Subject: Hand-operated gate valve for our CF100 pump lines

We build vacuum chambers for research laboratories and need a manual gate valve between chamber and pump, so that either side can be vented while the other stays pumped. We expect to fit 800 a year.

Both ports are CF100 to ISO 3669 with copper gaskets, 70 mm face to face. Our M8 x 35 bolts enter from the mating flanges. When open, the valve must leave a straight, clear 100 mm bore. It may be 560 mm high, 200 mm wide, and 90 mm front to back above the ports, and weigh 13 kg. We mount it in any position.

The line runs at 1e-9 mbar with clean, dry gas and is baked at 150 °C with the valve in place. Helium leakage, outward and across the gate, must stay below 2e-9 mbar l/s. Nothing in the vacuum may be greased or painted.

When shut, it must hold one atmosphere from either side. Users even out the pressures before opening, but up to 20 mbar may remain.

One hand works it, clockwise to shut, with at most 100 N and 20 turns. It must stay where it is left and show its position from outside. Someone will sooner or later put 200 N on the handle, at the ends of travel or with the gate caught on something, and that should do no damage. We want 40,000 cycles between seal changes, and seals changed with the body still in the line.

Our works is that of an ordinary vacuum equipment maker: machining, grinding, sheet metal, welding, cleaning and leak testing, with outside suppliers for castings, forgings, mouldings, heat treatment, coatings and catalogue parts.

## Design

**What the gate has to carry**

A seal around a 100 mm bore needs a circle of about 109 mm. One atmosphere on it is π/4 × 109² × 0.101 = 950 N, from either side. The second load is the hand: 200 N on a grip 30 mm off centre is 6 N·m. The third is dirt and wear, since nothing in the vacuum may be greased.

**Pressing the seal without dragging it**

A wedge gate is simple, but it rubs its rubber along the seat at every stroke. A plate that relies on pressure seals one way only. I use two plates that travel drawn together and spread only at the port. The gate squeezes an O-ring on the front seat, and a counterplate braces on the rear one.

Between them, 24 pairs of 8 mm balls sit in a guide plate. A slider carrying both plates stops on a button in the floor, and the guide plate runs on for 6.5 mm. The balls climb a steep ramp, then a gentle one of 0.4 mm in 3.3 mm, and end on flat ground faces. Pressure on the gate therefore cannot push them back.

The cord is 3.53 mm in a groove 2.6 mm deep, and the gate stops 0.15 mm off its seat, so the squeeze is 0.78 mm, or 22%. I estimate 1,300 N for that, still to be tested. The two gentle ramps turn it into 1,300 × 2 × 0.4/3.3 = 315 N on the guide plate.

A flat 301 leaf spring, bowed between gate and counterplate, pulls them together again. The gate draws back 1.7 mm, which leaves the seal 0.9 mm clear of the seat, or 0.6 mm after the runners' play.

**A 119 mm stroke under a 560 mm ceiling**

A stem pushing the gate directly would need the full 119 mm. Nut travel and compressed bellows would add about 130 mm, of which a lower bonnet could return some 35 mm, so the valve would stand about 600 mm high. Twenty turns would also need a 6 mm lead, whose slope of 0.127 on a 15 mm pitch diameter is no less than the thread's friction of about 0.124. It could run back.

I put a knee lever under the bonnet instead. The stem moves 33 mm and acts on a 25 mm crank; the 75 mm arm and 57 mm links move the carriage 119 mm. Near the shut end the knee is almost straight, where the seal needs the force. When open, the slider's foot is the lowest piece over the port, 119.2 − 6.5 − 60 = 52.7 mm above its axis, which clears the 50 mm radius.

**Turning it, and staying put**

A Tr16 x 2 left-hand spindle gives 33/2 = 16.5 turns, clockwise to shut. Its slope is 0.042, about a third of the friction, so it holds against the atmosphere's push on the bellows. A key in a slot of the housing stops the nut from turning, spares the bellows any twist and serves as the pointer. The nut stops on a pinned collar when shut and under the spindle's shoulder when open, so force at the ends stays in the screw. The 78 mm wheel keeps inside the 90 mm allowed.

**Keeping air out**

A sliding stem seal would carry air and grease inward, so the stem has a welded 316L bellows, 17 mm long when shut and 50 mm when open. The screw and its grease stay in air. The bonnet has an FKM O-ring. A metal seal would bear hotter bakes but needs a heavier joint, and 150 °C does not call for one. I choose grease and thread locker for 150 °C at the body.

**A thin body that must stay flat**

Milling the body from solid means a pocket 282 mm deep and 28.6 mm wide in a block of nearly 12 kg. Two folded 3 mm channels of 304, welded along the narrow sides, do the same job. Above the port, an unribbed wall about 144 mm square would dish between 0.1 mm with clamped edges and 0.4 mm with hinged ones, out of the 0.9 mm that the runners' play leaves between wall and passing seal. Two ribs on each broad face keep most of that gap.

Welding moves the pocket, so the seats stand 0.3 mm proud and are turned 28 mm apart afterwards. The counterplate is ground last to suit.

**Running dry**

Bare stainless on stainless seizes in vacuum. The slider, crank blocks and guide bush are CuSn12 and the link pins, roller axles and runner stubs CuAl10; the balls carry a dry film of WS2. Four rollers run on the narrow walls and four runners on the broad ones, so any mounting position is guided. The balls would dent 304, so they bear on hardened 440C: a race on the gate, and the counterplate itself. Stem and lever are 17-4PH for the jammed case.

**Making 800 a year**

- Sheet and plate pieces are laser cut, with pivots reamed afterwards.
- Port flanges are turned from forged rings; seats and knife edges are finished on the welded body.
- Top flange and bonnet are milled from laser-cut blanks, with round inside corners.
- Stem, spindle, nut, pins and gate are turned, then cross-milled or drilled where needed.
- The housing is turned from 6061 bar and anodised, being outside the vacuum.
- Wheel and grip are pressed in phenolic, which asks for draft and, in the wheel, moulded-in brass inserts.

Bought parts are the balls, O-rings, screws, lock nut, washers, dowels, clips, snap ring and bearings, including a 7002 angular contact pair for thrust both ways.

**Putting it together**

The body is welded, machined, leak tested and cleaned. Stem, bellows and collar are welded as a unit, tested and welded into the bonnet. Drive and wheel go on above; lever, links and carriage are pinned on below. The whole insert is lowered into the body and held by eight M6 screws. One of two dowels is off the middle, so the gate can only face its seat.

**Check against the brief**

- Ports and 70 mm face to face: met as drawn; knife edges to be gauged. The M8 x 35 bolts, through a 20 mm mating flange, end 15 mm into the valve's 17.7 mm.
- Clear bore 100 mm: met; the slider's foot stops 2.7 mm above it.
- Size: met, 506 of 560 high, 176 of 200 wide, 78 of 90 mm front to back.
- Mass 13 kg: met by calculation, about 11 kg.
- 1e-9 mbar, leakage and 150 °C bake: to be tested.
- No grease or paint in vacuum: met; the bearings there are degreased, and the screw's grease stays on the bellows' air side.
- One atmosphere either way: to be tested. The balls see (1,300 + 950 + 130)/24 = 99 N a pair, the leaf's 130 N included, about 3.9 GPa. With the thickest cord and uneven sharing I estimate 4.3 GPa, above the usual 4.2, so slight dents are possible. Before release the balls must grow from 8 to 9 mm, for 4.3 × (8/9)^(2/3) = 4.0 GPa, and the plates or body be refitted around them.
- Opening against 20 mbar: 19 N against an estimated 70 N from the leaf; to be tested.
- Any position: guided in all; the leaf's hold upside down is to be tested.
- Stays put, shows position, clockwise to shut: met, by a thread slope of 0.042 under a friction of 0.124, the pointer, and the left-hand screw.
- Turns: met, 16.5 of 20.
- 100 N at the grip: to be tested; estimated at 30 to 38 N with low friction in the vacuum. With dry, worn surfaces a grip 24 mm off centre could need 108 N, 8 N too much. It is therefore drawn at 30 mm, still within the wheel's rim, where that is 108 × 24/30 = 86 N, to be confirmed on a worn valve.
- 200 N on the handle: met by calculation at the ends of travel, about 2.7 kN on a stop, or 3.5 kN with the hand on the rim. The stop pin's holes in the 304 collar then bear 3,500/(2 × 3 × 4) = 146 MPa, below the yield of 205. Missed with the gate caught: the stem then pushes 6,000/(7.5 × 0.167) = 4.8 kN, and near the open end the links press the carriage sideways with 5.5 kN, which spoils the rollers, and near the shut end the link pins reach yield. There is no overload clutch. A hand on the rim instead of the grip makes it worse. Before release the wheel hub needs a clutch that slips at about 3 N·m, above the 86 × 0.030 = 2.6 N·m of a worn valve, and the carriage stronger rollers on hardened tracks, perhaps in a wider body, for the 5.5 × 3/6 = 2.8 kN that still comes through sideways and would dent the 304 walls. A valve must then bear 200 N with its gate caught. The model doesn't have these changes yet: its hub has no clutch, and its carriage has the weaker rollers on plain 304 walls.
- 40,000 cycles: to be tested, above all the slider's hardened dowels, which still slide steel on steel in both plates, by 1.7 mm at most. They must first get a film of WS2 like the balls', and the bellows' maker must rate its life at the 33 mm stroke.
- Seals changed in the line: met; eight screws free the insert, which brings out the gate's O-ring and bares the bonnet's. A new bellows, though, means milling out a weld.
- 800 a year: suits these processes; no special tooling beyond moulds, dies and jigs.

design.py (build123d, millimetres) builds the pieces and their assembly, and ends with product, the parts list, where each made piece names the folder of its shop programs. Its other words: bodies: what moves as one, the first standing still; joins: how the copies of a body hold; joints: a tree, each at 0 in the pose drawn; stops: copies that meet at the end of a range; loops: pins that close a linkage; couples: gears, screws, belts and cables; followers: pushed along until they touch; springs: their two ends; order: each copy with the way it comes from, and how far; show: about six seconds of the product at work; stands: false if it is held, hung or bolted down; mounted: what a wall, door or bench holds; yearly: how many are made in a year; spec: the ratings, loads, sizes and flows of such a product; lead: screwed in along its way. Part 1 of 2:

FILE: design.py
"""Manual ultra-high-vacuum gate valve, DN100 CF, drawn shut with its seat to the front.

The wheel turns a left-hand spindle, whose nut moves a bellows-sealed stem. A knee lever
multiplies that stroke and lowers the carriage, in which ball pairs spread the gate onto its seat.
"""
from math import acos, asin, atan2, cos, degrees, hypot, radians, sin, tan

from build123d import *


# Standard parts and fits
CAP_SEATS = {4: (4.5, 8, 4.4), 5: (5.5, 9.5, 5), 6: (6.6, 11, 6)}  # ISO 4762: hole, counterbore, its depth
CLIP_T, CLIP_GROOVE, CLIP_D, AXLE_CLIP_D = 0.7, 0.75, 6, 4  # DIN 6799
WASHER_BORE, WASHER_D, WASHER_T = 8.4, 16, 1.6  # ISO 7089
BEARING, ROLLER, RUNNER = (15, 32, 9), (6, 15, 5), (12, 28, 8)  # ball bearings 7002, 696 and 6001: bore, outside, width
PIN_D, CRANK_PIN_L, SLIDER_PIN_L, LINK_PIN_D = 6, 16, 22, 8
RUNNING_PLAY = 0.3
PRESS = 0.02  # a dowel's hole is reamed so much under
FIT_UP = 0.2  # play of pieces that are let in and welded
QUENCH_R = 0.5  # inside corners of hardened pieces

# Ports: CF100, ISO 3669
FLANGE_D, BORE, FACE_TO_FACE = 152, 100, 70
BOLT_CIRCLE, BOLTS, BOLT_D = 130.3, 16, 8
RECESS_D, RECESS_DEEP = 120.6, 1.2
KNIFE_D, KNIFE_DEEP, KNIFE_ANGLE = 115.3, 0.65, 20
LEAK_W, LEAK_DEEP = 1.5, 1
SPIGOT_D, SEAT_D, SEAT_SPAN = 120, 116, 28  # the seats stand proud of the walls, to be turned after welding
PORT_Z = FLANGE_D / 2

# Body
BODY_W, BODY_Z, WALL, BEND_R = 150, 3, 3, 3
RIB_T, RIB_H, RIB_END, RIB_FLAT, RIB_ZS = 8, 11, 4, 102, (160, 220)
LABEL_W, LABEL_H, LABEL_T, LABEL_X, LABEL_Z = 58, 34, 0.2, 40, 264
BUTTON_D, BUTTON_HEAD_D, BUTTON_HEAD_T, MOUTH_DEEP, LEAD_IN = 12, 15, 2, 4, 1
POCKET_W, POCKET_T = BODY_W - 2 * WALL, RUNNER[1] + 2 * RUNNING_PLAY
BODY_T = POCKET_T + 2 * WALL
FLANGE_T = (FACE_TO_FACE - BODY_T) / 2

# Top flange and bonnet
BONNET_L, BONNET_W, BONNET_T, BONNET_R, BONNET_Z = 176, 70, 10, 5, 294
BONNET_SCREWS = [(x, y) for x in (-81, -53, 53, 81) for y in (-28, 28)]
BONNET_DOWELS = [(-83, 0), (83, 5)]  # one off the middle, so that the gate can only face the front
DOWEL_D, DOWEL_HOLE, DOWEL_DEEP = 4, 4.1, 7
SEAL_L, SEAL_W, SEAL_R = 154, 40, 8  # the O-ring's course
SEAL_CORD, SEAL_GROOVE_W, SEAL_GROOVE_DEEP = 2.62, 3.5, 2
BODY_H = BONNET_Z - BONNET_T + MOUTH_DEEP - BODY_Z

# Carriage, measured from the port's axis
GUIDE_W, GUIDE_TOP, GUIDE_BOTTOM, EARS_W, EAR_H = 118, 65, -58, 141, 14
LUG_UP, LUG_T, RELIEF_L, RELIEF_W = 67, 6, 52, 16
WINDOW_W, WINDOW_R = 64, 16
GATE_D, GATE_Y, GATE_POST_D, COUNTER_WEB = 118, 7, 8, 2.5
SEAT_GAP = 0.15  # the shut gate bears on its O-ring alone, also when flange bolts and vacuum draw the seats together
GATE_LIFT, COUNTER_LIFT, OVERRUN = 1.7, 0.9, 6.5
RING_D, RING_CORD, DROP_D = 109, 3.53, 7  # stretched 1%, and squeezed 22% by the spread stack; the seat stops the gate at 26%
DOVETAIL_W, DOVETAIL_MOUTH, DOVETAIL_DEEP, DOVETAIL_ANGLE, DOVETAIL_LIP = 6.5, 3.1, 2.6, 55, 0.2
BALL_D, BALL_CIRCLE, BALL_PLACES = 8, 96, 26  # ball on ball 3.3 GPa when shut, 3.9 with an atmosphere against the gate
TRACK_D, RAMP, RAMP_RISE, LAND = 10, 3.3, 0.4, 1.2  # a shut ball stands on the ground face, so far past its ramp
RACE_T, RACE_SEAT, TONGUE_W, KEYWAY_W = 2.6, 72, 7.6, 8
RACE_VENTS, RACE_VENT_W, RACE_VENT_DEEP = 6, 2, 0.3
SLIDER_W, SLIDER_FOOT, TEE_W, TEE_BOTTOM, TEE_TOP = 11, -60, 32, -17, 30
SLIDER_DOWELS, DOWEL_PROUD, SOCKET_D, SOCKET_DEEP = [(0, 24), (0, -24)], 4, 6.1, 4.5
LEAF_L, LEAF_W, LEAF_MIDDLE, LEAF_TIP, LEAF_T = 88, 32, 12, 8, 1
LEAF_SLOT = (50, 7.5)  # relieves the post's hole; narrower than the post, which still centres the leaf
LEAF_SPAN, LEAF_BOW, LEAF_ANGLE = 82, 4.5, 9.5  # it pulls with 130 N shut, 70 as the seal lifts off, 50 in travel
ROLLER_UPS, ROLLER_COLLAR = (-28, 58), 0.5
RUNNER_UPS, STUB_L, STUB_HEAD_T = (-50, 36), 10, 1.2
BALL_HOLE, POST_HOLE, STUB_DEEP = BALL_D + 0.1, GATE_POST_D + 1, STUB_L + 4
GATE_T = SEAT_SPAN / 2 - SEAT_GAP - GATE_Y
COUNTER_Y = 2 * BALL_D - GATE_Y
COUNTER_T = SEAT_SPAN / 2 - COUNTER_Y  # ground last, so that the spread stack leaves the seat's gap within 0.02
GUIDE_T = 2 * BALL_D - GATE_LIFT - COUNTER_LIFT - 0.1  # drawn together, the plates still press on the balls
GUIDE_Y, SLIDER_T = (COUNTER_Y - COUNTER_LIFT - GATE_Y + GATE_LIFT) / 2, GUIDE_T - 0.1
LEAF_Y = COUNTER_Y + COUNTER_WEB - LEAF_BOW
LEAF_R = (LEAF_SPAN / 2 * tan(radians(LEAF_ANGLE)) - LEAF_BOW) / (1 / cos(radians(LEAF_ANGLE)) - 1)
LEAF_WINDOW, LEAF_LEDGES = (LEAF_SPAN, LEAF_W + 1, 10), (LEAF_L + 3, LEAF_TIP + 4, 3.5)
NOTCH_W, NOTCH_FLOOR = LEAF_W + 2, GUIDE_Y - LEAF_Y + 0.2
ROLLER_Y, RUNNER_X = GUIDE_T / 2 + ROLLER_COLLAR, GUIDE_W / 2 + WASHER_T
ROLLERS = [(side * ((POCKET_W - ROLLER[1]) / 2 - RUNNING_PLAY), up) for side in (-1, 1) for up in ROLLER_UPS]  # on the narrow walls
RUNNERS = [(side, up) for side in (-1, 1) for up in RUNNER_UPS]  # on the broad walls

# Knee linkage
PIVOT_X, PIVOT_Z, EYE_R = -21, 273, 7
ARM, CRANK, CRANK_ANGLE = 75, 25, 25
HOLLOW_AT, HOLLOW_R = (20, -19.5), 16
LINK, LINK_T, BRACKET_LEAN, BRACKET_THROAT, BRACKET_SUNK = 57, 4, 25, 11.5, 1.5
BLOCK, BLOCK_T, BLOCK_HOLE = 10, 4.8, 6.05
FORK_GAP = LUG_T + 0.4
FORK_W = FORK_GAP + 2 * LINK_T
T_SLOT_W, T_SLOT_H = CRANK_PIN_L + 0.4, BLOCK + 0.1

# Screw: Tr16 x 2 LH, ISO 2904, greased; fine enough to hold about three times what pushes the stem in
SCREW_D, LEAD, THREAD_ANGLE, ROOT_W = 16, 2, 30, 0.7
SCREW_ROOT, NUT_BORE, NUT_ROOT = 13.5, 14, 16.5
STROKE, RUN_OUT, RUN_OUT_D, SHOULDER_D = 33, 3, 13, 20
LOCK_D, LOCK_PITCH, LOCK_L, LOCK_RELIEF = 14, 1.5, 8.5, 2.5
NUT_D, NUT_H, NUT_SKIRT, POINTER_SEAT, POINTER_DEEP = 51.8, 21, 2, 24, 12
STOP_D, STOP_H, STOP_PIN_L = 19, 9, 18

# Stem and bellows
STEM_D, STEM_L, STEM_TOE, STEM_GAP = 25, 78, 10, 22
FLAT_ZS, FLAT_DEEP = (16, 70), 1.2
STEM_BORE, STEM_BORE_DEEP, VENT_D = 20, 44, 3
HEAD_D, HEAD_T, HEAD_CIRCLE, HEAD_TAP_DEEP = 44, 14, 35, 11
BELLOWS_OD, BELLOWS_ID, LIP_T = 49, 31, 0.5
COLLAR_D, COLLAR_H, PILOT_H, SEAM_DEEP = 35, 20, 4, 1
BUSH_D, BUSH_L, BUSH_LAND, BUSH_RIM_D, BUSH_RIM_T, BUSH_UP = 28, 19, 10, 30, 2, 6
SNAP_WIRE, SNAP_GROOVE_D, SNAP_GROOVE_W = 2, 32, 2.1  # DIN 7993 B 30
BUSH_SEAT = BUSH_UP + BUSH_RIM_T

# Housing
FOOT, FOOT_H, FOOT_R, FOOT_PITCH = 62, 19, 2, 50
HOUSING_D, HOUSING_H = 60, 126
POINTER_Z, POINTER_L, SLOT_L, SLOT_W, SLOT_UP, SLOT_DEEP = 362, 15, 50, 10, 74.5, 7
HOUSING_BORE, WEB_T, ABUTMENT_D = 52, 2, 28
COVER_T, COVER_CIRCLE, COVER_TAP_DEEP, COUNTERSINK_D = 10, 40, 13, 9
SEAT_TOP = HOUSING_H - COVER_T
SEAT_BOTTOM = SEAT_TOP - 2 * BEARING[2]

# Wheel and grip
SHAFT_D, HUB_D, HUB_Z = 12, 20, 434
CROSS_PIN_D, CROSS_PIN_Z, CROSS_PIN_ANGLE = 4, 440, 45
WHEEL_D, WHEEL_H, WHEEL_Z, BOSS_D, BOSS_H = 78, 22.5, 447, 43, 8.5
DISH_D, DRAFT, NOTCHES, NOTCH_R, NOTCH_DEEP = 48, 3, 6, 14, 4
GRIP_R, GRIP_ANGLE, GRIP_BOSS_D = 30, -148, 16
GRIP_H, GRIP_D, GRIP_FOOT_D, GRIP_BELLY = 34.5, 17, 12.5, 27
DISH_FLOOR, KNURL_D, INSERT_D, INSERT_L, INSERT_DEEP = 13, 18, 10, 12, 10.2
POST_D, POST_L, POST_HEAD_D, POST_HEAD_H = 8, 32, 11, 4.5
POST_M, POST_TIP, POST_NECK_D, POST_NECK_L = 5, 7.5, 3.9, 1.5
POST_SLOT_W, POST_SLOT_DEEP = 1.5, 2
PARTING, HUB_L = (BOSS_H + WHEEL_H) / 2, WHEEL_Z - HUB_Z


def polar(r, angle):
    return r * cos(radians(angle)), r * sin(radians(angle))


def circle_of(d, count, start=0):
    return [polar(d / 2, start + 360 * k / count) for k in range(count)]


SPAN = hypot(PIVOT_X, PIVOT_Z - PORT_Z - LUG_UP)
ARM_ANGLE = degrees(acos((ARM**2 + SPAN**2 - LINK**2) / (2 * ARM * SPAN)) - acos(-PIVOT_X / SPAN))
KNEE_X, KNEE_Z = PIVOT_X + polar(ARM, ARM_ANGLE)[0], PIVOT_Z + polar(ARM, ARM_ANGLE)[1]
LUG_Z = PORT_Z + LUG_UP
LINK_ANGLE = degrees(atan2(KNEE_Z - LUG_Z, KNEE_X))
CRANK_X = PIVOT_X + polar(CRANK, ARM_ANGLE + CRANK_ANGLE)[0]
STEM_Z = round(PIVOT_Z + polar(CRANK, ARM_ANGLE + CRANK_ANGLE)[1], 1)
PINS = [(PIVOT_X, PIVOT_Z), (KNEE_X, KNEE_Z), (0, LUG_Z)]
HOUSING_Z, BELLOWS_Z, NUT_Z = BONNET_Z + BONNET_T, BONNET_Z + COLLAR_H, STEM_Z + STEM_L + HEAD_T
BELLOWS_L = STEM_Z + STEM_L - BELLOWS_Z
BALLS = [(x, up) for x, up in circle_of(BALL_CIRCLE, BALL_PLACES, 90) if abs(x) > SLIDER_W / 2]
BALL_PAIRS = len(BALLS)
STUB_VENTS = [(side * (GUIDE_W / 2 - STUB_L - VENT_D / 2), up) for side, up in RUNNERS]
NUT_SCREWS, COVER_SCREWS = circle_of(HEAD_CIRCLE, 4, 45), circle_of(COVER_CIRCLE, 4, 45)
FOOT_SCREWS = [(x * FOOT_PITCH / 2, y * FOOT_PITCH / 2) for x in (-1, 1) for y in (-1, 1)]
GRIP_AT = (*polar(GRIP_R, GRIP_ANGLE), WHEEL_Z + WHEEL_H)
CROSS_PIN_WAY = (*polar(1, CROSS_PIN_ANGLE), 0)
ON_FLOOR = (Align.CENTER, Align.CENTER, Align.MIN)

# From shut to open
SWING = degrees(asin((STEM_Z + STROKE - PIVOT_Z) / CRANK)) - CRANK_ANGLE - ARM_ANGLE
LINK_OPEN = degrees(acos((PIVOT_X + polar(ARM, ARM_ANGLE + SWING)[0]) / LINK))
TRAVEL = PIVOT_Z + polar(ARM, ARM_ANGLE + SWING)[1] - polar(LINK, LINK_OPEN)[1] - LUG_Z


def half_section(*corners):
    """The section that is revolved about z, from corners (diameter, z) or (diameter, z, chamfer)."""
    with BuildSketch(Plane.XZ) as sketch:
        Polygon(*[(d / 2, z) for d, z, *_ in corners], align=None)
        for d, z, size in (c for c in corners if len(c) == 3):
            chamfer(sketch.vertices().sort_by_distance((d / 2, z))[0], size)
    return sketch.sketch


def clip_groove(d, root, z):
    """Corners of a DIN 6799 groove that begins at z."""
    return [(d, z), (root, z), (root, z + CLIP_GROOVE), (d, z + CLIP_GROOVE)]


def cap_seat(size):
    hole, seat, deep = CAP_SEATS[size]
    return hole / 2, seat / 2, deep


def turned(section):
    with BuildPart() as piece:
        revolve(section, Axis.Z)
    return piece.part


# Body
def make_body_half():
    """A channel on its back, the origin on the port's axis."""
    with BuildPart() as half:
        with BuildSketch(Plane.XZ.offset(PORT_Z - BODY_Z)):
            with Locations((0, BODY_T / 2)):
                RectangleRounded(BODY_W, BODY_T, BEND_R + WALL)
                RectangleRounded(POCKET_W, POCKET_T, BEND_R, mode=Mode.SUBTRACT)
        extrude(amount=-BODY_H)
        split(bisect_by=Plane.XY.offset(BODY_T / 2), keep=Keep.BOTTOM)
        Hole((SPIGOT_D + FIT_UP) / 2)
    return half.part


def make_bottom():
    with BuildPart() as bottom:
        with BuildSketch():
            RectangleRounded(POCKET_W - FIT_UP, POCKET_T - FIT_UP, BEND_R)
        extrude(amount=WALL)
        Hole((BUTTON_D + FIT_UP) / 2)
    return bottom.part


BUTTON_H = PORT_Z + SLIDER_FOOT - BODY_Z - WALL
BUTTON_SECTION = half_section(  # the head lies on the air side
    (0, -WALL - BUTTON_HEAD_T), (BUTTON_HEAD_D, -WALL - BUTTON_HEAD_T), (BUTTON_HEAD_D, -WALL), (BUTTON_D, -WALL),
    (BUTTON_D, BUTTON_H, 0.5), (0, BUTTON_H))


def make_stop_button():
    return turned(BUTTON_SECTION)


def make_rib():
    with BuildPart() as rib:
        with BuildSketch():
            Polygon((0, 0), (BODY_W / 2, 0), (BODY_W / 2, RIB_END), (RIB_FLAT / 2, RIB_H), (0, RIB_H), align=None)
            mirror(about=Plane.YZ)
        extrude(amount=RIB_T)
    return rib.part


KNIFE_ROOT = KNIFE_DEEP + (RECESS_D - KNIFE_D) / 2 * tan(radians(KNIFE_ANGLE))
KNIFE_HEEL = KNIFE_D - 2 * (RECESS_DEEP - KNIFE_DEEP) * tan(radians(KNIFE_ANGLE))
SEAT_Z, SPIGOT_Z = (SEAT_SPAN - FACE_TO_FACE) / 2, -FLANGE_T - WALL
KNIFE = [(RECESS_D, 0), (RECESS_D, -KNIFE_ROOT), (KNIFE_D, -KNIFE_DEEP), (KNIFE_HEEL, -RECESS_DEEP)]
FLANGE_BACK = [(SEAT_D + 2, SPIGOT_Z), (SPIGOT_D, SPIGOT_Z), (SPIGOT_D, -FLANGE_T), (FLANGE_D, -FLANGE_T, 0.8)]
FLANGE_SECTION = half_section((BORE, SEAT_Z, 0.5), (SEAT_D, SEAT_Z), *FLANGE_BACK, (FLANGE_D, 0, 0.8), *KNIFE, (BORE, -RECESS_DEEP, 0.5))


def make_port_flange():
    """The bolt holes take M8 x 35 through a standard mating flange."""
    with BuildPart() as flange:
        revolve(FLANGE_SECTION, Axis.Z)
        with PolarLocations(BOLT_CIRCLE / 2, BOLTS, 180 / BOLTS):
            Hole(BOLT_D / 2)
        with BuildSketch():  # leak-test grooves
            Rectangle(FLANGE_D + 2, LEAK_W)
            Circle(RECESS_D / 2 - 0.5, mode=Mode.SUBTRACT)
        extrude(amount=-LEAK_DEEP, mode=Mode.SUBTRACT)
    return flange.part


def make_top_flange():
    with BuildPart() as flange:
        with BuildSketch():
            RectangleRounded(BONNET_L, BONNET_W, BONNET_R)
            RectangleRounded(POCKET_W, POCKET_T, BEND_R, mode=Mode.SUBTRACT)
        extrude(amount=-BONNET_T)
        chamfer(flange.faces().sort_by(Axis.Z)[-1].inner_wires()[0].edges(), LEAD_IN)
        with BuildSketch(Plane.XY.offset(-BONNET_T)):
            RectangleRounded(BODY_W + FIT_UP, BODY_T + FIT_UP, BEND_R + WALL)
        extrude(amount=MOUTH_DEEP, mode=Mode.SUBTRACT)
        with BuildSketch():
            for grow, mode in ((SEAL_GROOVE_W, Mode.ADD), (-SEAL_GROOVE_W, Mode.SUBTRACT)):
                RectangleRounded(SEAL_L + grow, SEAL_W + grow, SEAL_R + grow / 2, mode=mode)
        extrude(amount=-SEAL_GROOVE_DEEP, mode=Mode.SUBTRACT)
        with Locations(BONNET_SCREWS):
            Hole(6 / 2)
        with Locations(BONNET_DOWELS):
            Hole((DOWEL_D - PRESS) / 2, DOWEL_DEEP)
    return flange.part


def make_label():
    with BuildPart() as label:
        with BuildSketch():
            RectangleRounded(LABEL_W, LABEL_H, 1)
        extrude(amount=LABEL_T)
    return label.part


# Bonnet and stem
def bracket_seat():
    """The pocket that lines the bracket up for welding; its open ends vent the foot."""
    with BuildSketch() as seat, Locations((PIVOT_X - (BONNET_Z + BRACKET_SUNK - PIVOT_Z) * tan(radians(BRACKET_LEAN)), 0)):
        RectangleRounded(2 * EYE_R + 10, FORK_W + 0.05, 3.5)
    return seat.sketch


def make_bonnet():
    with BuildPart() as bonnet:
        with BuildSketch():
            RectangleRounded(BONNET_L, BONNET_W, BONNET_R)
        extrude(amount=BONNET_T)
        chamfer(bonnet.edges().group_by(Axis.Z)[-1], 0.5)
        Hole(COLLAR_D / 2)
        with Locations((0, 0, BONNET_T)), Locations(BONNET_SCREWS):
            CounterBoreHole(*cap_seat(6))
        with Locations(FOOT_SCREWS):
            Hole(5 / 2)
        with Locations(BONNET_DOWELS):
            Hole(DOWEL_HOLE / 2, DOWEL_DEEP)
        extrude(bracket_seat(), amount=BRACKET_SUNK, mode=Mode.SUBTRACT)
    return bonnet.part


def make_bracket():
    """A fork along y with the pivot at the origin; its slanted foot keeps clear of the collar's seam."""
    rise = BONNET_Z + BRACKET_SUNK - PIVOT_Z
    with BuildPart() as bracket:
        with BuildSketch():
            SlotCenterPoint((0, rise), (0, 0), 2 * EYE_R)
        extrude(amount=FORK_W / 2, both=True)
        split(bisect_by=Plane((0, 0, 0), z_dir=polar(1, 90 - BRACKET_LEAN)).offset(rise), keep=Keep.BOTTOM)
        Box(3 * EYE_R, 2 * BRACKET_THROAT, FORK_GAP, mode=Mode.SUBTRACT)
        Hole(LINK_PIN_D / 2)
    return bracket.part


COLLAR_SECTION = half_section(
    (BUSH_RIM_D, SEAM_DEEP, 0.5), (COLLAR_D - 0.04, SEAM_DEEP), (COLLAR_D - 0.04, BONNET_T),  # spigot, its seam sunk
    (HOUSING_BORE - 0.05, BONNET_T), (HOUSING_BORE - 0.05, BONNET_T + PILOT_H), (HEAD_D, BONNET_T + PILOT_H),  # centres the housing
    (HEAD_D, COLLAR_H - LIP_T), (BELLOWS_OD, COLLAR_H - LIP_T), (BELLOWS_OD, COLLAR_H),  # weld lip
    (BUSH_D, COLLAR_H), (BUSH_D, BUSH_SEAT, 0.3), (BUSH_RIM_D, BUSH_SEAT),  # bush's seat
    (BUSH_RIM_D, BUSH_UP), (SNAP_GROOVE_D, BUSH_UP), (SNAP_GROOVE_D, BUSH_UP - SNAP_GROOVE_W), (BUSH_RIM_D, BUSH_UP - SNAP_GROOVE_W))


def make_bellows_collar():
    return turned(COLLAR_SECTION)


BUSH_SECTION = half_section(  # it bears only above the highest place of the stem's slit
    (STEM_D + 0.6, 0), (BUSH_RIM_D - 0.2, 0), (BUSH_RIM_D - 0.2, BUSH_RIM_T), (BUSH_D - 0.05, BUSH_RIM_T), (BUSH_D - 0.05, BUSH_L, 0.4),
    (STEM_D, BUSH_L, 0.3), (STEM_D, BUSH_L - BUSH_LAND), (STEM_D + 0.6, BUSH_L - BUSH_LAND - 0.5))


def make_guide_bush():
    """It slides over the stem from below, where the flat on its rim lets it past the bracket."""
    with BuildPart() as bush:
        revolve(BUSH_SECTION, Axis.Z)
        split(bisect_by=Plane.YZ.offset(-BUSH_D / 2))
    return bush.part


def make_bellows():
    with BuildPart() as bellows:
        Cylinder(BELLOWS_OD / 2, BELLOWS_L, align=ON_FLOOR)
        Hole(BELLOWS_ID / 2)
    return bellows.part


STEM_TOP = STEM_L + HEAD_T
STEM_SECTION = half_section(
    (0, -STEM_TOE), (STEM_D - 0.1, -STEM_TOE, 1), (STEM_D - 0.1, STEM_L),  # shank
    (BELLOWS_OD, STEM_L), (BELLOWS_OD, STEM_L + LIP_T), (HEAD_D, STEM_L + LIP_T),  # weld lip
    (HEAD_D, STEM_TOP, 0.5), (STEM_BORE, STEM_TOP), (STEM_BORE, STEM_TOP - STEM_BORE_DEEP), (0, STEM_TOP - STEM_BORE_DEEP))


def make_stem():
    """The origin lies in the T-slot, where the crank's blocks slide."""
    with BuildPart() as stem:
        revolve(STEM_SECTION, Axis.Z)
        Box(STEM_D, FORK_GAP, 2 * STEM_GAP, mode=Mode.SUBTRACT)
        Box(STEM_D, T_SLOT_W, T_SLOT_H, mode=Mode.SUBTRACT)
        with Locations((0, STEM_D / 2, FLAT_ZS[0])):  # vents the bellows past the bush
            Box(STEM_D, 2 * FLAT_DEEP, FLAT_ZS[1] - FLAT_ZS[0], align=ON_FLOOR, mode=Mode.SUBTRACT)
        with Locations((0, 0, STEM_TOP)), Locations(NUT_SCREWS):
            Hole(4 / 2, HEAD_TAP_DEEP)
        with Locations(Plane((HEAD_D / 2, 0, STEM_L + HEAD_T / 2), z_dir=(1, 0, 0))):  # lets air in and out behind the spindle
            Hole(VENT_D / 2, HEAD_D / 2)
    return stem.part


# Linkage
def make_lever():
    """The pivot is the origin, and the knee lies along x."""
    holes = [(0, 0), (ARM, 0), polar(CRANK, CRANK_ANGLE)]
    with BuildPart() as lever:
        with BuildSketch():
            Polygon(*holes, align=None)
            offset(amount=EYE_R)
            with Locations(HOLLOW_AT):  # clears the open carriage's lug
                Circle(HOLLOW_R, mode=Mode.SUBTRACT)
        extrude(amount=LUG_T / 2, both=True)
        with Locations(holes[:2]):
            Hole(LINK_PIN_D / 2)
        with Locations(holes[2]):
            Hole((PIN_D - PRESS) / 2)
    return lever.part


def make_crank_block():
    with BuildPart() as block:
        with BuildSketch():
            RectangleRounded(BLOCK, BLOCK, 1)
        extrude(amount=BLOCK_T)
        Hole(BLOCK_HOLE / 2)
    return block.part


def make_link():
    with BuildPart() as link:
        with BuildSketch():
            SlotCenterPoint((LINK / 2, 0), (LINK, 0), 2 * EYE_R)
        extrude(amount=LINK_T)
        with Locations((0, 0), (LINK, 0)):
            Hole(LINK_PIN_D / 2)
    return link.part


PIN_SHANK = LINK_PIN_D - 0.08
PIN_END = [*clip_groove(PIN_SHANK, CLIP_D, FORK_W / 2), (PIN_SHANK, FORK_W / 2 + 2.4, 0.4), (0, FORK_W / 2 + 2.4)]
PIN_SECTION = half_section(*[(d, -z, *rest) for d, z, *rest in reversed(PIN_END)], *PIN_END)


def make_link_pin():
    return turned(PIN_SECTION)


# Carriage
def slider_window():
    """Room for the leaf spring and the slider, whose leg runs in the slot below; its lower edge picks the slider up."""
    with BuildSketch() as window:
        with Locations((0, TEE_TOP + LAND)):
            RectangleRounded(WINDOW_W, TEE_TOP - TEE_BOTTOM + OVERRUN + LAND, WINDOW_R, align=(Align.CENTER, Align.MAX))
        Rectangle(SLIDER_W + 0.1, 3 - SLIDER_FOOT, align=(Align.CENTER, Align.MAX))
        fillet(window.vertices().filter_by_position(Axis.X, -SLIDER_W, SLIDER_W), 4.5)
    return window.sketch


def guide_outline():
    """The guide plate with its lug and the rollers' ears."""
    with BuildSketch() as outline:
        with Locations((0, GUIDE_TOP)):
            RectangleRounded(GUIDE_W, GUIDE_TOP - GUIDE_BOTTOM, 2, align=(Align.CENTER, Align.MAX))
        with Locations([(0, up) for up in ROLLER_UPS]):
            RectangleRounded(EARS_W, EAR_H, 4)
        with Locations((0, LUG_UP)):
            Circle(EYE_R + 0.5)
    return outline.sketch


def make_guide_plate():
    with BuildPart() as plate:
        with BuildSketch():
            add(guide_outline())
            add(slider_window(), mode=Mode.SUBTRACT)
        extrude(amount=GUIDE_T / 2, both=True)
        for side in (-1, 1):  # room for the links
            with BuildSketch(Plane.XY.offset(GUIDE_Y + side * LUG_T / 2)), Locations((0, LUG_UP)):
                SlotOverall(RELIEF_L, RELIEF_W)
            extrude(amount=side * GUIDE_T, mode=Mode.SUBTRACT)
        with Locations((0, LUG_UP)):
            Hole(LINK_PIN_D / 2)
        with Locations(ROLLERS):
            Hole(PIN_D / 2)
        with Locations(BALLS):
            Hole(BALL_HOLE / 2)
        with Locations([Plane((side * GUIDE_W / 2, up, GUIDE_Y), z_dir=(side, 0, 0)) for side, up in RUNNERS]):
            Hole(PIN_D / 2, STUB_DEEP)
        with Locations(STUB_VENTS):
            Hole(VENT_D / 2)
    return plate.part


def slider_outline():
    with BuildSketch() as outline:
        with Locations((0, TEE_TOP)):
            Rectangle(TEE_W, TEE_TOP - TEE_BOTTOM, align=(Align.CENTER, Align.MAX))
            Rectangle(SLIDER_W, TEE_TOP - SLIDER_FOOT, align=(Align.CENTER, Align.MAX))
        fillet(outline.vertices(), 3.5)
    return outline.sketch


def make_slider():
    with BuildPart() as slider:
        extrude(slider_outline(), amount=SLIDER_T / 2, both=True)
        with BuildSketch(Plane.XY.offset(NOTCH_FLOOR)):  # room for the leaf spring
            Rectangle(TEE_W, NOTCH_W)
        extrude(amount=-SLIDER_T, mode=Mode.SUBTRACT)
        Hole(POST_HOLE / 2)
        with Locations(SLIDER_DOWELS):
            Hole((PIN_D - PRESS) / 2)
    return slider.part


def track_path(lift):
    """Centre line (y, z) of a ball track over an inner face: the gentle ramp that squeezes, then the steep one to the pocket."""
    return [(LAND, TRACK_D / 2), (LAND + RAMP, TRACK_D / 2 - RAMP_RISE), (OVERRUN, TRACK_D / 2 - lift)]


def ball_track(lift):
    brow, bend, pocket = (Vector(0, y, z) for y, z in track_path(lift))
    gentle, steep, runs = (bend - brow).normalized(), (pocket - bend).normalized(), []
    for a, b in ((brow - gentle, bend + gentle / 2), (bend - steep, pocket)):
        with BuildPart() as run:
            with BuildSketch(Plane((a + b) / 2, x_dir=b - a, z_dir=(1, 0, 0))):
                SlotCenterToCenter((b - a).length, TRACK_D)
                split(bisect_by=Plane.ZX)
            revolve(axis=Axis(a, b - a))
        runs.append(run.part)
    return runs


GATE_CLIP = GATE_Y + LEAF_Y + LEAF_T
GATE_SECTION = half_section(
    (0, -GATE_T), (GATE_D, -GATE_T, 0.5), (GATE_D, -RACE_T, 0.5), (RACE_SEAT, -RACE_T), (RACE_SEAT, 0, 0.5), (GATE_POST_D, 0),
    *clip_groove(GATE_POST_D, CLIP_D, GATE_CLIP), (GATE_POST_D, GATE_CLIP + 2.2, 0.4), (0, GATE_CLIP + 2.2))


def race_key(width):
    with BuildSketch() as key, Locations((RACE_SEAT / 2, 0)):
        SlotCenterToCenter(KEYWAY_W, width)
    return key.sketch


def make_gate():
    """The inner face is z = 0; the O-ring sits in a dovetail groove, which its drop hole vents."""
    with BuildPart() as gate:
        revolve(GATE_SECTION, Axis.Z)
        with BuildSketch(Plane.XZ), Locations((RING_D / 2, DOVETAIL_DEEP / 2 - GATE_T)):
            Trapezoid(DOVETAIL_W, DOVETAIL_DEEP, DOVETAIL_ANGLE, rotation=180)
            Rectangle(DOVETAIL_MOUTH, DOVETAIL_DEEP)
            with Locations((0, (DOVETAIL_LIP - DOVETAIL_DEEP) / 2)):  # breaks the lips, which are then polished round
                Trapezoid(DOVETAIL_MOUTH + 2 * DOVETAIL_LIP, DOVETAIL_LIP, 45)
        revolve(axis=Axis.Z, mode=Mode.SUBTRACT)
        with Locations((0, RING_D / 2, -GATE_T)):
            Hole(DROP_D / 2, DOVETAIL_DEEP)
        with Locations(SLIDER_DOWELS):
            Hole(SOCKET_D / 2, SOCKET_DEEP)
        extrude(race_key(KEYWAY_W), amount=-RACE_T, mode=Mode.SUBTRACT)
        with BuildSketch(Plane.XY.offset(-RACE_T)), PolarLocations(GATE_D / 2, RACE_VENTS):  # vents under the race
            SlotOverall(GATE_D - RACE_SEAT - 2, RACE_VENT_W)
        extrude(amount=-RACE_VENT_DEEP, mode=Mode.SUBTRACT)
    return gate.part


def race_outline():
    with BuildSketch() as outline:
        Circle(GATE_D / 2)
        Circle(RACE_SEAT / 2 + RUNNING_PLAY, mode=Mode.SUBTRACT)
        add(race_key(TONGUE_W))
        fillet(outline.vertices().sort_by_distance((RACE_SEAT / 2, 0))[:2], QUENCH_R)
    return outline.sketch


def make_ball_race():
    """A hard ring that takes the balls for the soft gate; its tongue keeps it from turning."""
    with BuildPart() as race:
        extrude(race_outline(), amount=-RACE_T)
        with Locations(BALLS):
            for run in ball_track(GATE_LIFT):
                add(run, mode=Mode.SUBTRACT)
    return race.part


COUNTER_SECTION = half_section((0, -COUNTER_T), (GATE_D, -COUNTER_T, 0.5), (GATE_D, 0, 0.5), (0, 0))


def make_counterplate():
    """The inner face is z = 0; the leaf spring rests on two ledges and bows in through a window, which also vents the body."""
    with BuildPart() as plate:
        revolve(COUNTER_SECTION, Axis.Z)
        with BuildSketch(Plane.XY.offset(-COUNTER_WEB)):
            RectangleRounded(*LEAF_LEDGES)
        extrude(amount=-COUNTER_T, mode=Mode.SUBTRACT)
        fillet(plate.faces().filter_by(Plane.XY).sort_by(Axis.Z)[1].edges(), QUENCH_R)
        with BuildSketch():
            RectangleRounded(*LEAF_WINDOW)
        extrude(amount=-COUNTER_T, mode=Mode.SUBTRACT)
        with Locations(SLIDER_DOWELS):
            Hole(SOCKET_D / 2)
        with Locations(BALLS):
            for run in ball_track(COUNTER_LIFT):
                add(run, mode=Mode.SUBTRACT)
    return plate.part


def leaf_outline(length):
    with BuildSketch() as outline:
        Polygon((0, 0), (length / 2, 0), (length / 2, LEAF_TIP / 2), (LEAF_MIDDLE / 2, LEAF_W / 2), (0, LEAF_W / 2), align=None)
        mirror(about=Plane.YZ)
        mirror(about=Plane.XZ)
        Circle((GATE_POST_D + 0.3) / 2, mode=Mode.SUBTRACT)
        SlotOverall(*LEAF_SLOT, mode=Mode.SUBTRACT)
    return outline.sketch


def make_leaf_spring():
    """Bowed as it sits in the shut valve; free, it is flat."""
    with BuildPart() as leaf:
        with BuildSketch(Plane.XZ):
            with BuildLine():
                bow = JernArc((0, 0), (1, 0), LEAF_R, LEAF_ANGLE)
                tip = PolarLine(bow @ 1, LEAF_L / 2 - bow.length, LEAF_ANGLE) @ 1
                offset(amount=LEAF_T, side=Side.LEFT)
            make_face()
            mirror(about=Plane.YZ)
        extrude(amount=LEAF_W, both=True)
        extrude(leaf_outline(2 * tip.X), amount=LEAF_W, both=True, mode=Mode.INTERSECT)
    return leaf.part


AXLE_CLIPS = (-GUIDE_T / 2 - 0.2 - CLIP_GROOVE, ROLLER_Y + ROLLER[2])
AXLE_SECTION = half_section(
    (0, AXLE_CLIPS[0] - 1.5), (PIN_D - 0.2, AXLE_CLIPS[0] - 1.5, 0.4), *clip_groove(PIN_D - 0.2, AXLE_CLIP_D, AXLE_CLIPS[0]),
    (PIN_D + 0.03, 0.5 - GUIDE_T / 2), (PIN_D + 0.03, GUIDE_T / 2), (8, GUIDE_T / 2), (8, ROLLER_Y),  # press seat and collar
    (ROLLER[0], ROLLER_Y), *clip_groove(ROLLER[0], AXLE_CLIP_D, AXLE_CLIPS[1]), (ROLLER[0], AXLE_CLIPS[1] + 2.2, 0.4), (0, AXLE_CLIPS[1] + 2.2))


def make_roller_axle():
    return turned(AXLE_SECTION)


STUB_HEAD = WASHER_T + RUNNER[2]
STUB_SECTION = half_section(
    (0, -STUB_L), (PIN_D + 0.03, -STUB_L, 0.5), (PIN_D + 0.03, 0), (WASHER_BORE - 0.2, 0), (WASHER_BORE - 0.2, WASHER_T),  # press seat, shoulder
    (RUNNER[0], WASHER_T, 0.3), (RUNNER[0], STUB_HEAD), (WASHER_D, STUB_HEAD), (WASHER_D, STUB_HEAD + STUB_HEAD_T), (0, STUB_HEAD + STUB_HEAD_T))


def make_runner_stub():
    return turned(STUB_SECTION)


# Drive
def thread_groove(root, mouth):
    """One turn of the left-hand groove between two diameters, from z = 0 on +x."""
    wide = ROOT_W + abs(mouth - root) * tan(radians(THREAD_ANGLE / 2))
    section = half_section((root, -ROOT_W / 2), (mouth, -wide / 2), (mouth, wide / 2), (root, ROOT_W / 2))
    with BuildPart() as groove:
        sweep(section, Edge.make_helix(LEAD, LEAD, root / 2, lefthand=True), is_frenet=True)
    return groove.part


NUT_MOUTH = (NUT_ROOT - NUT_BORE) / 2 + 0.05
NUT_SECTION = half_section(
    (NUT_BORE, 0, NUT_MOUTH), (HEAD_D + 0.05, 0), (HEAD_D + 0.05, -NUT_SKIRT),  # the skirt centres it on the stem's head
    (NUT_D, -NUT_SKIRT, 1), (NUT_D, NUT_H, 1), (NUT_BORE, NUT_H, NUT_MOUTH))


def make_drive_nut():
    groove = thread_groove(NUT_ROOT, NUT_BORE - 1)
    with BuildPart() as nut:
        revolve(NUT_SECTION, Axis.Z)
        for z in range(-LEAD // 2, NUT_H + LEAD, LEAD):
            add(Pos(Z=z) * groove, mode=Mode.SUBTRACT)
        with Locations((0, 0, NUT_H)), Locations(NUT_SCREWS):
            CounterBoreHole(*cap_seat(4))
        flat = Plane((POINTER_SEAT, 0, POINTER_Z - NUT_Z), z_dir=(1, 0, 0))  # seats the pointer, and lets air past the nut
        split(bisect_by=flat, keep=Keep.BOTTOM)
        with Locations(flat):
            Hole(4 / 2, POINTER_DEEP)
    return nut.part


def make_pointer():
    """The key that keeps the screw's torque off the bellows; it finds its place in the slot before it is screwed tight."""
    with BuildPart() as key:
        with BuildSketch():
            SlotOverall(POINTER_L, SLOT_W - 0.05)
        extrude(amount=POINTER_SEAT - HOUSING_D / 2)
        CounterBoreHole(*cap_seat(4))
    return key.part


SCREW_L, SPINDLE_L = NUT_H + STROKE, WHEEL_Z + DISH_FLOOR - NUT_Z
JOURNAL_Z, LOCK_Z = HOUSING_Z + SEAT_BOTTOM - NUT_Z, HOUSING_Z + SEAT_TOP - 0.5 - NUT_Z
SPINDLE_PINS = (-STOP_H / 2, CROSS_PIN_Z - NUT_Z)
SPINDLE_SECTION = half_section(
    (0, -STOP_H), (SHAFT_D - 0.03, -STOP_H, 0.5), (SHAFT_D - 0.03, 0),  # stop collar's seat
    (SCREW_D, 0, 1.4), (SCREW_D, SCREW_L - RUN_OUT), (RUN_OUT_D, SCREW_L - RUN_OUT), (RUN_OUT_D, SCREW_L),  # screw
    (SHOULDER_D, SCREW_L), (SHOULDER_D, JOURNAL_Z), (BEARING[0], JOURNAL_Z), (BEARING[0], LOCK_Z),  # collar and journal
    (SHAFT_D, LOCK_Z), (SHAFT_D, LOCK_Z + LOCK_RELIEF), (LOCK_D, LOCK_Z + LOCK_RELIEF), (LOCK_D, LOCK_Z + LOCK_L - 1),  # lock nut
    (SHAFT_D - 0.03, LOCK_Z + LOCK_L), (SHAFT_D - 0.03, SPINDLE_L, 1), (0, SPINDLE_L))


def make_spindle():
    groove = thread_groove(SCREW_ROOT, SCREW_D + 1)
    with BuildPart() as spindle:
        revolve(SPINDLE_SECTION, Axis.Z)
        for z in range(-LEAD, SCREW_L - RUN_OUT, LEAD):
            add(Pos(Z=z) * groove, mode=Mode.SUBTRACT)
        with Locations([Plane((0, 0, z), z_dir=CROSS_PIN_WAY) for z in SPINDLE_PINS]):
            Hole((CROSS_PIN_D - PRESS) / 2)
    return spindle.part


STOP_SECTION = half_section((SHAFT_D, 0), (STOP_D, 0, 0.5), (STOP_D, STOP_H), (SHAFT_D, STOP_H))


def make_stop_collar():
    with BuildPart() as collar:
        revolve(STOP_SECTION, Axis.Z)
        with Locations(Plane((0, 0, STOP_H / 2), z_dir=CROSS_PIN_WAY)):
            Hole(CROSS_PIN_D / 2)
    return collar.part


def pointer_slot():
    with BuildSketch(Plane.YZ.offset(HOUSING_D / 2)) as slot, Locations((0, SLOT_UP)):
        SlotOverall(SLOT_L, SLOT_W, rotation=90)
    return slot.sketch


HOUSING_SECTION = half_section(
    (HOUSING_BORE, 0, 1), (HOUSING_D, 0), (HOUSING_D, HOUSING_H, 0.5), (HOUSING_BORE, HOUSING_H), (HOUSING_BORE, SEAT_TOP),
    (BEARING[1], SEAT_TOP, 0.5), (BEARING[1], SEAT_BOTTOM), (ABUTMENT_D, SEAT_BOTTOM),  # bearing seat
    (ABUTMENT_D, SEAT_BOTTOM - WEB_T), (HOUSING_BORE, SEAT_BOTTOM - WEB_T))


def make_housing():
    with BuildPart() as housing:
        revolve(HOUSING_SECTION, Axis.Z)
        with BuildSketch():
            RectangleRounded(FOOT, FOOT, FOOT_R)
            Circle(HOUSING_D / 2, mode=Mode.SUBTRACT)
        extrude(amount=FOOT_H)
        with Locations((0, 0, FOOT_H)), Locations(FOOT_SCREWS):
            CounterBoreHole(*cap_seat(5))
        with Locations((0, 0, SEAT_TOP)), Locations(COVER_SCREWS):
            Hole(4 / 2, COVER_TAP_DEEP)
        extrude(pointer_slot(), amount=-SLOT_DEEP, mode=Mode.SUBTRACT)
    return housing.part


COVER_SECTION = half_section(
    (ABUTMENT_D, 0), (HOUSING_BORE - 0.15, 0, 0.5), (HOUSING_BORE - 0.15, COVER_T, 0.3),
    (SHAFT_D + 0.5, COVER_T), (SHAFT_D + 0.5, COVER_T - WEB_T), (ABUTMENT_D, COVER_T - WEB_T))


def make_bearing_cover():
    with BuildPart() as cover:
        revolve(COVER_SECTION, Axis.Z)
        with Locations((0, 0, COVER_T)), Locations(COVER_SCREWS):
            CounterSinkHole(CAP_SEATS[4][0] / 2, COUNTERSINK_D / 2, counter_sink_angle=90)
    return cover.part


HUB_SECTION = half_section(
    (SHAFT_D, 0), (HUB_D, 0, 1.5), (HUB_D, HUB_L), (KNURL_D, HUB_L), (KNURL_D, HUB_L + DISH_FLOOR), (SHAFT_D, HUB_L + DISH_FLOOR))


def make_wheel_hub():
    with BuildPart() as hub:
        revolve(HUB_SECTION, Axis.Z)
        with Locations(Plane((0, 0, CROSS_PIN_Z - HUB_Z), z_dir=CROSS_PIN_WAY)):
            Hole(CROSS_PIN_D / 2)
    return hub.part


INSERT_SECTION = half_section(
    (0, -INSERT_L), (INSERT_D, -INSERT_L), (INSERT_D, 0), (POST_M, 0), (POST_M, -INSERT_DEEP), (0, -INSERT_DEEP))


def make_post_bush():
    return turned(INSERT_SECTION)


def make_handwheel():
    """A dished wheel with finger notches, drafted both ways from the middle of its rim; the grip stands on +x."""
    lean = (WHEEL_H - PARTING) * tan(radians(DRAFT))
    rim, boss, dish = WHEEL_D / 2, BOSS_D / 2, DISH_D / 2
    corners = [(KNURL_D / 2, 0, 0), (boss - lean, 0, 2), (boss, BOSS_H, 1), (rim - lean, BOSS_H, 6), (rim, PARTING, 0),
               (rim - lean, WHEEL_H, 6), (dish, WHEEL_H, 4), (dish - 2, DISH_FLOOR, 3), (KNURL_D / 2, DISH_FLOOR, 0)]
    with BuildPart() as notch:
        with BuildSketch(Plane.XZ):
            Polygon((0, BOSS_H), (NOTCH_R + lean, BOSS_H), (NOTCH_R, PARTING), (NOTCH_R + lean, WHEEL_H), (0, WHEEL_H), align=None)
        revolve(axis=Axis.Z)
    with BuildPart() as wheel:
        with BuildSketch(Plane.XZ) as section:
            Polygon(*[c[:2] for c in corners], align=None)
            for r, z, radius in (c for c in corners if c[2]):
                fillet(section.vertices().sort_by_distance((r, z))[0], radius)
        revolve(axis=Axis.Z)
        with PolarLocations(rim - NOTCH_DEEP + NOTCH_R, NOTCHES, 180 / NOTCHES):
            add(notch.part, mode=Mode.SUBTRACT)
        with Locations((GRIP_R, 0, DISH_FLOOR)):
            Cone(GRIP_BOSS_D / 2 + lean, GRIP_BOSS_D / 2, WHEEL_H - DISH_FLOOR, align=ON_FLOOR)
        with Locations((GRIP_R, 0, WHEEL_H)):
            Hole(INSERT_D / 2, INSERT_L)
    return wheel.part


def make_grip():
    seat = POST_L - 0.4
    with BuildPart() as grip:
        with BuildSketch(Plane.XZ) as section:
            with BuildLine():
                belly = TangentArc((GRIP_D / 2, GRIP_BELLY), (GRIP_FOOT_D / 2, 0), tangent=polar(1, -91))
                Polyline(belly @ 1, (POST_D / 2 + 0.15, 0), (POST_D / 2 + 0.45, seat), (POST_HEAD_D / 2 + 0.3, seat),
                         (POST_HEAD_D / 2 + 0.4, GRIP_H), (GRIP_D / 2 - 0.2, GRIP_H), belly @ 0)
            make_face()
            fillet(section.vertices().sort_by_distance((GRIP_D / 2, GRIP_H))[0], 1.5)
        revolve(axis=Axis.Z)
    return grip.part


POST_SECTION = half_section(
    (0, -POST_TIP), (POST_M, -POST_TIP, 0.5), (POST_M, -POST_NECK_L), (POST_NECK_D, -POST_NECK_L), (POST_NECK_D, 0),  # thread
    (POST_D, 0), (POST_D, POST_L), (POST_HEAD_D, POST_L), (POST_HEAD_D, POST_L + POST_HEAD_H, 1), (0, POST_L + POST_HEAD_H))


def make_grip_post():
    with BuildPart() as post:
        revolve(POST_SECTION, Axis.Z)
        with Locations((0, 0, POST_L + POST_HEAD_H)):
            Box(POST_HEAD_D, POST_SLOT_W, 2 * POST_SLOT_DEEP, mode=Mode.SUBTRACT)
    return post.part


# Bought parts
def make_cap_screw(d, length):
    """ISO 4762"""
    head, key = {4: (7, 3), 5: (8.5, 4), 6: (10, 5)}[d]
    with BuildPart() as screw:
        revolve(half_section((0, -length), (d, -length, d / 10), (d, 0), (head, 0), (head, d, d / 10), (0, d)), Axis.Z)
        with BuildSketch(Plane.XY.offset(d)):
            RegularPolygon(key / 2, 6, major_radius=False)
        extrude(amount=-0.55 * d, mode=Mode.SUBTRACT)
    return screw.part


def make_cover_screw():
    """ISO 10642 M4 x 20"""
    with BuildPart() as screw:
        revolve(half_section((0, -20), (4, -20, 0.4), (4, -2.5), (COUNTERSINK_D, 0), (0, 0)), Axis.Z)
        with BuildSketch():
            RegularPolygon(2.5 / 2, 6, major_radius=False)
        extrude(amount=-1.8, mode=Mode.SUBTRACT)
    return screw.part


def make_lock_nut():
    """ISO 8675 M14 x 1.5"""
    with BuildPart() as nut:
        with BuildSketch():
            RegularPolygon(21 / 2, 6, major_radius=False)
        extrude(amount=7)
        revolve(half_section((14, 0), (20.5, 0), (25, 1.5), (25, 5.5), (20.5, 7), (14, 7)), Axis.Z, mode=Mode.INTERSECT)
    return nut.part


def make_dowel(d, length):
    """ISO 2338, or hardened ISO 8734"""
    return turned(half_section((0, 0), (d, 0, d / 10), (d, length, d / 10), (0, length)))


def make_clip(groove, outside):
    with BuildPart() as clip:
        with BuildSketch():
            Circle(outside / 2)
            Circle(groove / 2, mode=Mode.SUBTRACT)
            Rectangle(outside, 0.6 * groove, align=(Align.MIN, Align.CENTER), mode=Mode.SUBTRACT)
        extrude(amount=CLIP_T)
    return clip.part


def make_washer():
    return turned(half_section((WASHER_BORE, 0), (WASHER_D, 0), (WASHER_D, WASHER_T), (WASHER_BORE, WASHER_T)))


def make_snap_ring():
    """DIN 7993 B 30"""
    with BuildPart() as ring:
        with BuildSketch(Plane.XZ), Locations(((SNAP_GROOVE_D - SNAP_WIRE) / 2, SNAP_WIRE / 2)):
            Circle(SNAP_WIRE / 2)
        revolve(axis=Axis.Z, revolution_arc=320)
    return ring.part


def make_bearing_rings(bore, outside, width):
    race = bore + 0.32 * (outside - bore)
    return (turned(half_section((bore, 0), (race, 0), (race, width), (bore, width))),
            turned(half_section((race + 0.5, 0), (outside, 0, 0.3), (outside, width, 0.3), (race + 0.5, width))))


def make_bonnet_seal():
    with BuildSketch() as course:
        RectangleRounded(SEAL_L, SEAL_W, SEAL_R)
    with BuildPart() as seal:
        with BuildSketch(Plane(course.wire() @ 0, z_dir=course.wire() % 0)):
            Circle(SEAL_CORD / 2)
        sweep(path=course.wire())
    return seal.part


def front(x, y, z, turn=0):
    """A place at which a piece's z points to the front and its y up."""
    return Location((x, y, z), (90, 0, turn))


def back(x, y, z, turn=0):
    """A place at which a piece's z points to the back and its y up."""
    return Location((x, y, z), (90, 180, turn))


def outward(side, x, up):
    """A place on the carriage's left (-1) or right (1) at which a piece's z points outward."""
    return Location(Plane((side * x, 0, PORT_Z + up), z_dir=(side, 0, 0)))

if __name__ == "__main__":
    half, flange, rib, link, block = make_body_half(), make_port_flange(), make_rib(), make_link(), make_crank_block()
    pin, axle, stub, ball = make_link_pin(), make_roller_axle(), make_runner_stub(), Sphere(BALL_D / 2)
    clip, axle_clip, washer = make_clip(CLIP_D, 12), make_clip(AXLE_CLIP_D, 9), make_washer()
    dowel, bonnet_dowel, cover_screw = make_dowel(PIN_D, SLIDER_PIN_L), make_dowel(DOWEL_D, 12), make_cover_screw()
    bonnet_screw, foot_screw, nut_screw = make_cap_screw(6, 12), make_cap_screw(5, 20), make_cap_screw(4, 25)
    cross_pin, stop_pin, across = make_dowel(CROSS_PIN_D, HUB_D), make_dowel(CROSS_PIN_D, STOP_PIN_L), (90, 90 + CROSS_PIN_ANGLE, 0)
    bearing_inner, bearing_outer = make_bearing_rings(*BEARING)
    roller_inner, roller_outer = make_bearing_rings(*ROLLER)
    runner_inner, runner_outer = make_bearing_rings(*RUNNER)
    bearing_zs = (HOUSING_Z + SEAT_BOTTOM, HOUSING_Z + SEAT_BOTTOM + BEARING[2])
    assembly = Compound(children=[
        back(0, -BODY_T / 2, PORT_Z) * half,  # Body half-1
        front(0, BODY_T / 2, PORT_Z) * half,  # Body half-2
        front(0, -FACE_TO_FACE / 2, PORT_Z) * flange,  # Port flange-1
        back(0, FACE_TO_FACE / 2, PORT_Z) * flange,  # Port flange-2
        *[Location((0, -BODY_T / 2, z), (0, 0, 180)) * rib for z in RIB_ZS],  # Rib
        *[Location((0, BODY_T / 2, z)) * rib for z in RIB_ZS],  # Rib
        Location((0, 0, BODY_Z)) * make_bottom(),  # Bottom-1
        Location((0, 0, BODY_Z + WALL)) * make_stop_button(),  # Stop button-1
        Location((0, 0, BONNET_Z)) * make_top_flange(),  # Top flange-1
        front(LABEL_X, -BODY_T / 2, LABEL_Z) * make_label(),  # Label-1
        *[Location((x, y, BONNET_Z - DOWEL_DEEP + 1)) * bonnet_dowel for x, y in BONNET_DOWELS],  # Bonnet dowel
        Location((0, 0, BONNET_Z - SEAL_GROOVE_DEEP / 2)) * make_bonnet_seal(),  # Bonnet seal-1
        Location((0, 0, BONNET_Z)) * make_bonnet(),  # Bonnet-1
        *[Location((x, y, HOUSING_Z - CAP_SEATS[6][2])) * bonnet_screw for x, y in BONNET_SCREWS],  # Bonnet screw
        front(PIVOT_X, 0, PIVOT_Z, BRACKET_LEAN) * make_bracket(),  # Bracket-1
        Location((0, 0, BONNET_Z)) * make_bellows_collar(),  # Bellows collar-1
        Location((0, 0, BONNET_Z + BUSH_UP)) * make_guide_bush(),  # Guide bush-1
        Location((0, 0, BONNET_Z + BUSH_UP - SNAP_WIRE), (0, 0, 200)) * make_snap_ring(),  # Snap ring-1
        Location((0, 0, BELLOWS_Z)) * make_bellows(),  # Bellows-1
        Location((0, 0, STEM_Z)) * make_stem(),  # Stem-1
        Location((0, 0, NUT_Z)) * make_drive_nut(),  # Drive nut-1
        *[Location((x, y, NUT_Z + NUT_H - CAP_SEATS[4][2])) * nut_screw for x, y in NUT_SCREWS],  # Stem screw
        Location((HOUSING_D / 2, 0, POINTER_Z), (0, 90, 0)) * make_pointer(),  # Pointer-1
        Location((HOUSING_D / 2 - CAP_SEATS[4][2], 0, POINTER_Z), (0, 90, 0)) * make_cap_screw(4, 10),  # Pointer screw-1
        Location((0, 0, NUT_Z)) * make_spindle(),  # Spindle-1
        Location((0, 0, NUT_Z - STOP_H)) * make_stop_collar(),  # Stop collar-1
        Location((*polar(-STOP_PIN_L / 2, CROSS_PIN_ANGLE), NUT_Z - STOP_H / 2), across) * stop_pin,  # Stop pin-1
        Location((0, 0, HOUSING_Z)) * make_housing(),  # Housing-1
        *[Location((x, y, HOUSING_Z + FOOT_H - CAP_SEATS[5][2])) * foot_screw for x, y in FOOT_SCREWS],  # Housing screw
        *[Location((0, 0, z)) * bearing_inner for z in bearing_zs],  # Bearing inner ring
        *[Location((0, 0, z)) * bearing_outer for z in bearing_zs],  # Bearing outer ring
        Location((0, 0, HOUSING_Z + SEAT_TOP)) * make_lock_nut(),  # Lock nut-1
        Location((0, 0, HOUSING_Z + SEAT_TOP)) * make_bearing_cover(),  # Bearing cover-1
        *[Location((x, y, HOUSING_Z + HOUSING_H)) * cover_screw for x, y in COVER_SCREWS],  # Cover screw
        Location((0, 0, HUB_Z)) * make_wheel_hub(),  # Wheel hub-1
        Location((*polar(-HUB_D / 2, CROSS_PIN_ANGLE), CROSS_PIN_Z), across) * cross_pin,  # Cross pin-1
        Location((0, 0, WHEEL_Z), (0, 0, GRIP_ANGLE)) * make_handwheel(),  # Handwheel-1
        Location(GRIP_AT) * make_post_bush(),  # Post bush-1
        Location(GRIP_AT) * make_grip(),  # Grip-1
        Location(GRIP_AT) * make_grip_post(),  # Grip post-1
        front(PIVOT_X, 0, PIVOT_Z, ARM_ANGLE) * make_lever(),  # Lever-1
        front(CRANK_X, CRANK_PIN_L / 2, STEM_Z) * make_dowel(PIN_D, CRANK_PIN_L),  # Crank pin-1
        front(CRANK_X, -FORK_GAP / 2, STEM_Z) * block,  # Crank block-1
        back(CRANK_X, FORK_GAP / 2, STEM_Z) * block,  # Crank block-2
        *[front(0, y, LUG_Z, LINK_ANGLE) * link for y in (-FORK_GAP / 2, FORK_W / 2)],  # Link
        *[front(x, 0, z) * pin for x, z in PINS],  # Link pin
        *[front(x, -FORK_W / 2, z, 180) * clip for x, z in PINS],  # Pin clip
        *[back(x, FORK_W / 2, z) * clip for x, z in PINS],  # Pin clip
        front(0, GUIDE_Y, PORT_Z) * make_guide_plate(),  # Guide plate-1
        *[front(x, GUIDE_Y, PORT_Z + up) * axle for x, up in ROLLERS],  # Roller axle
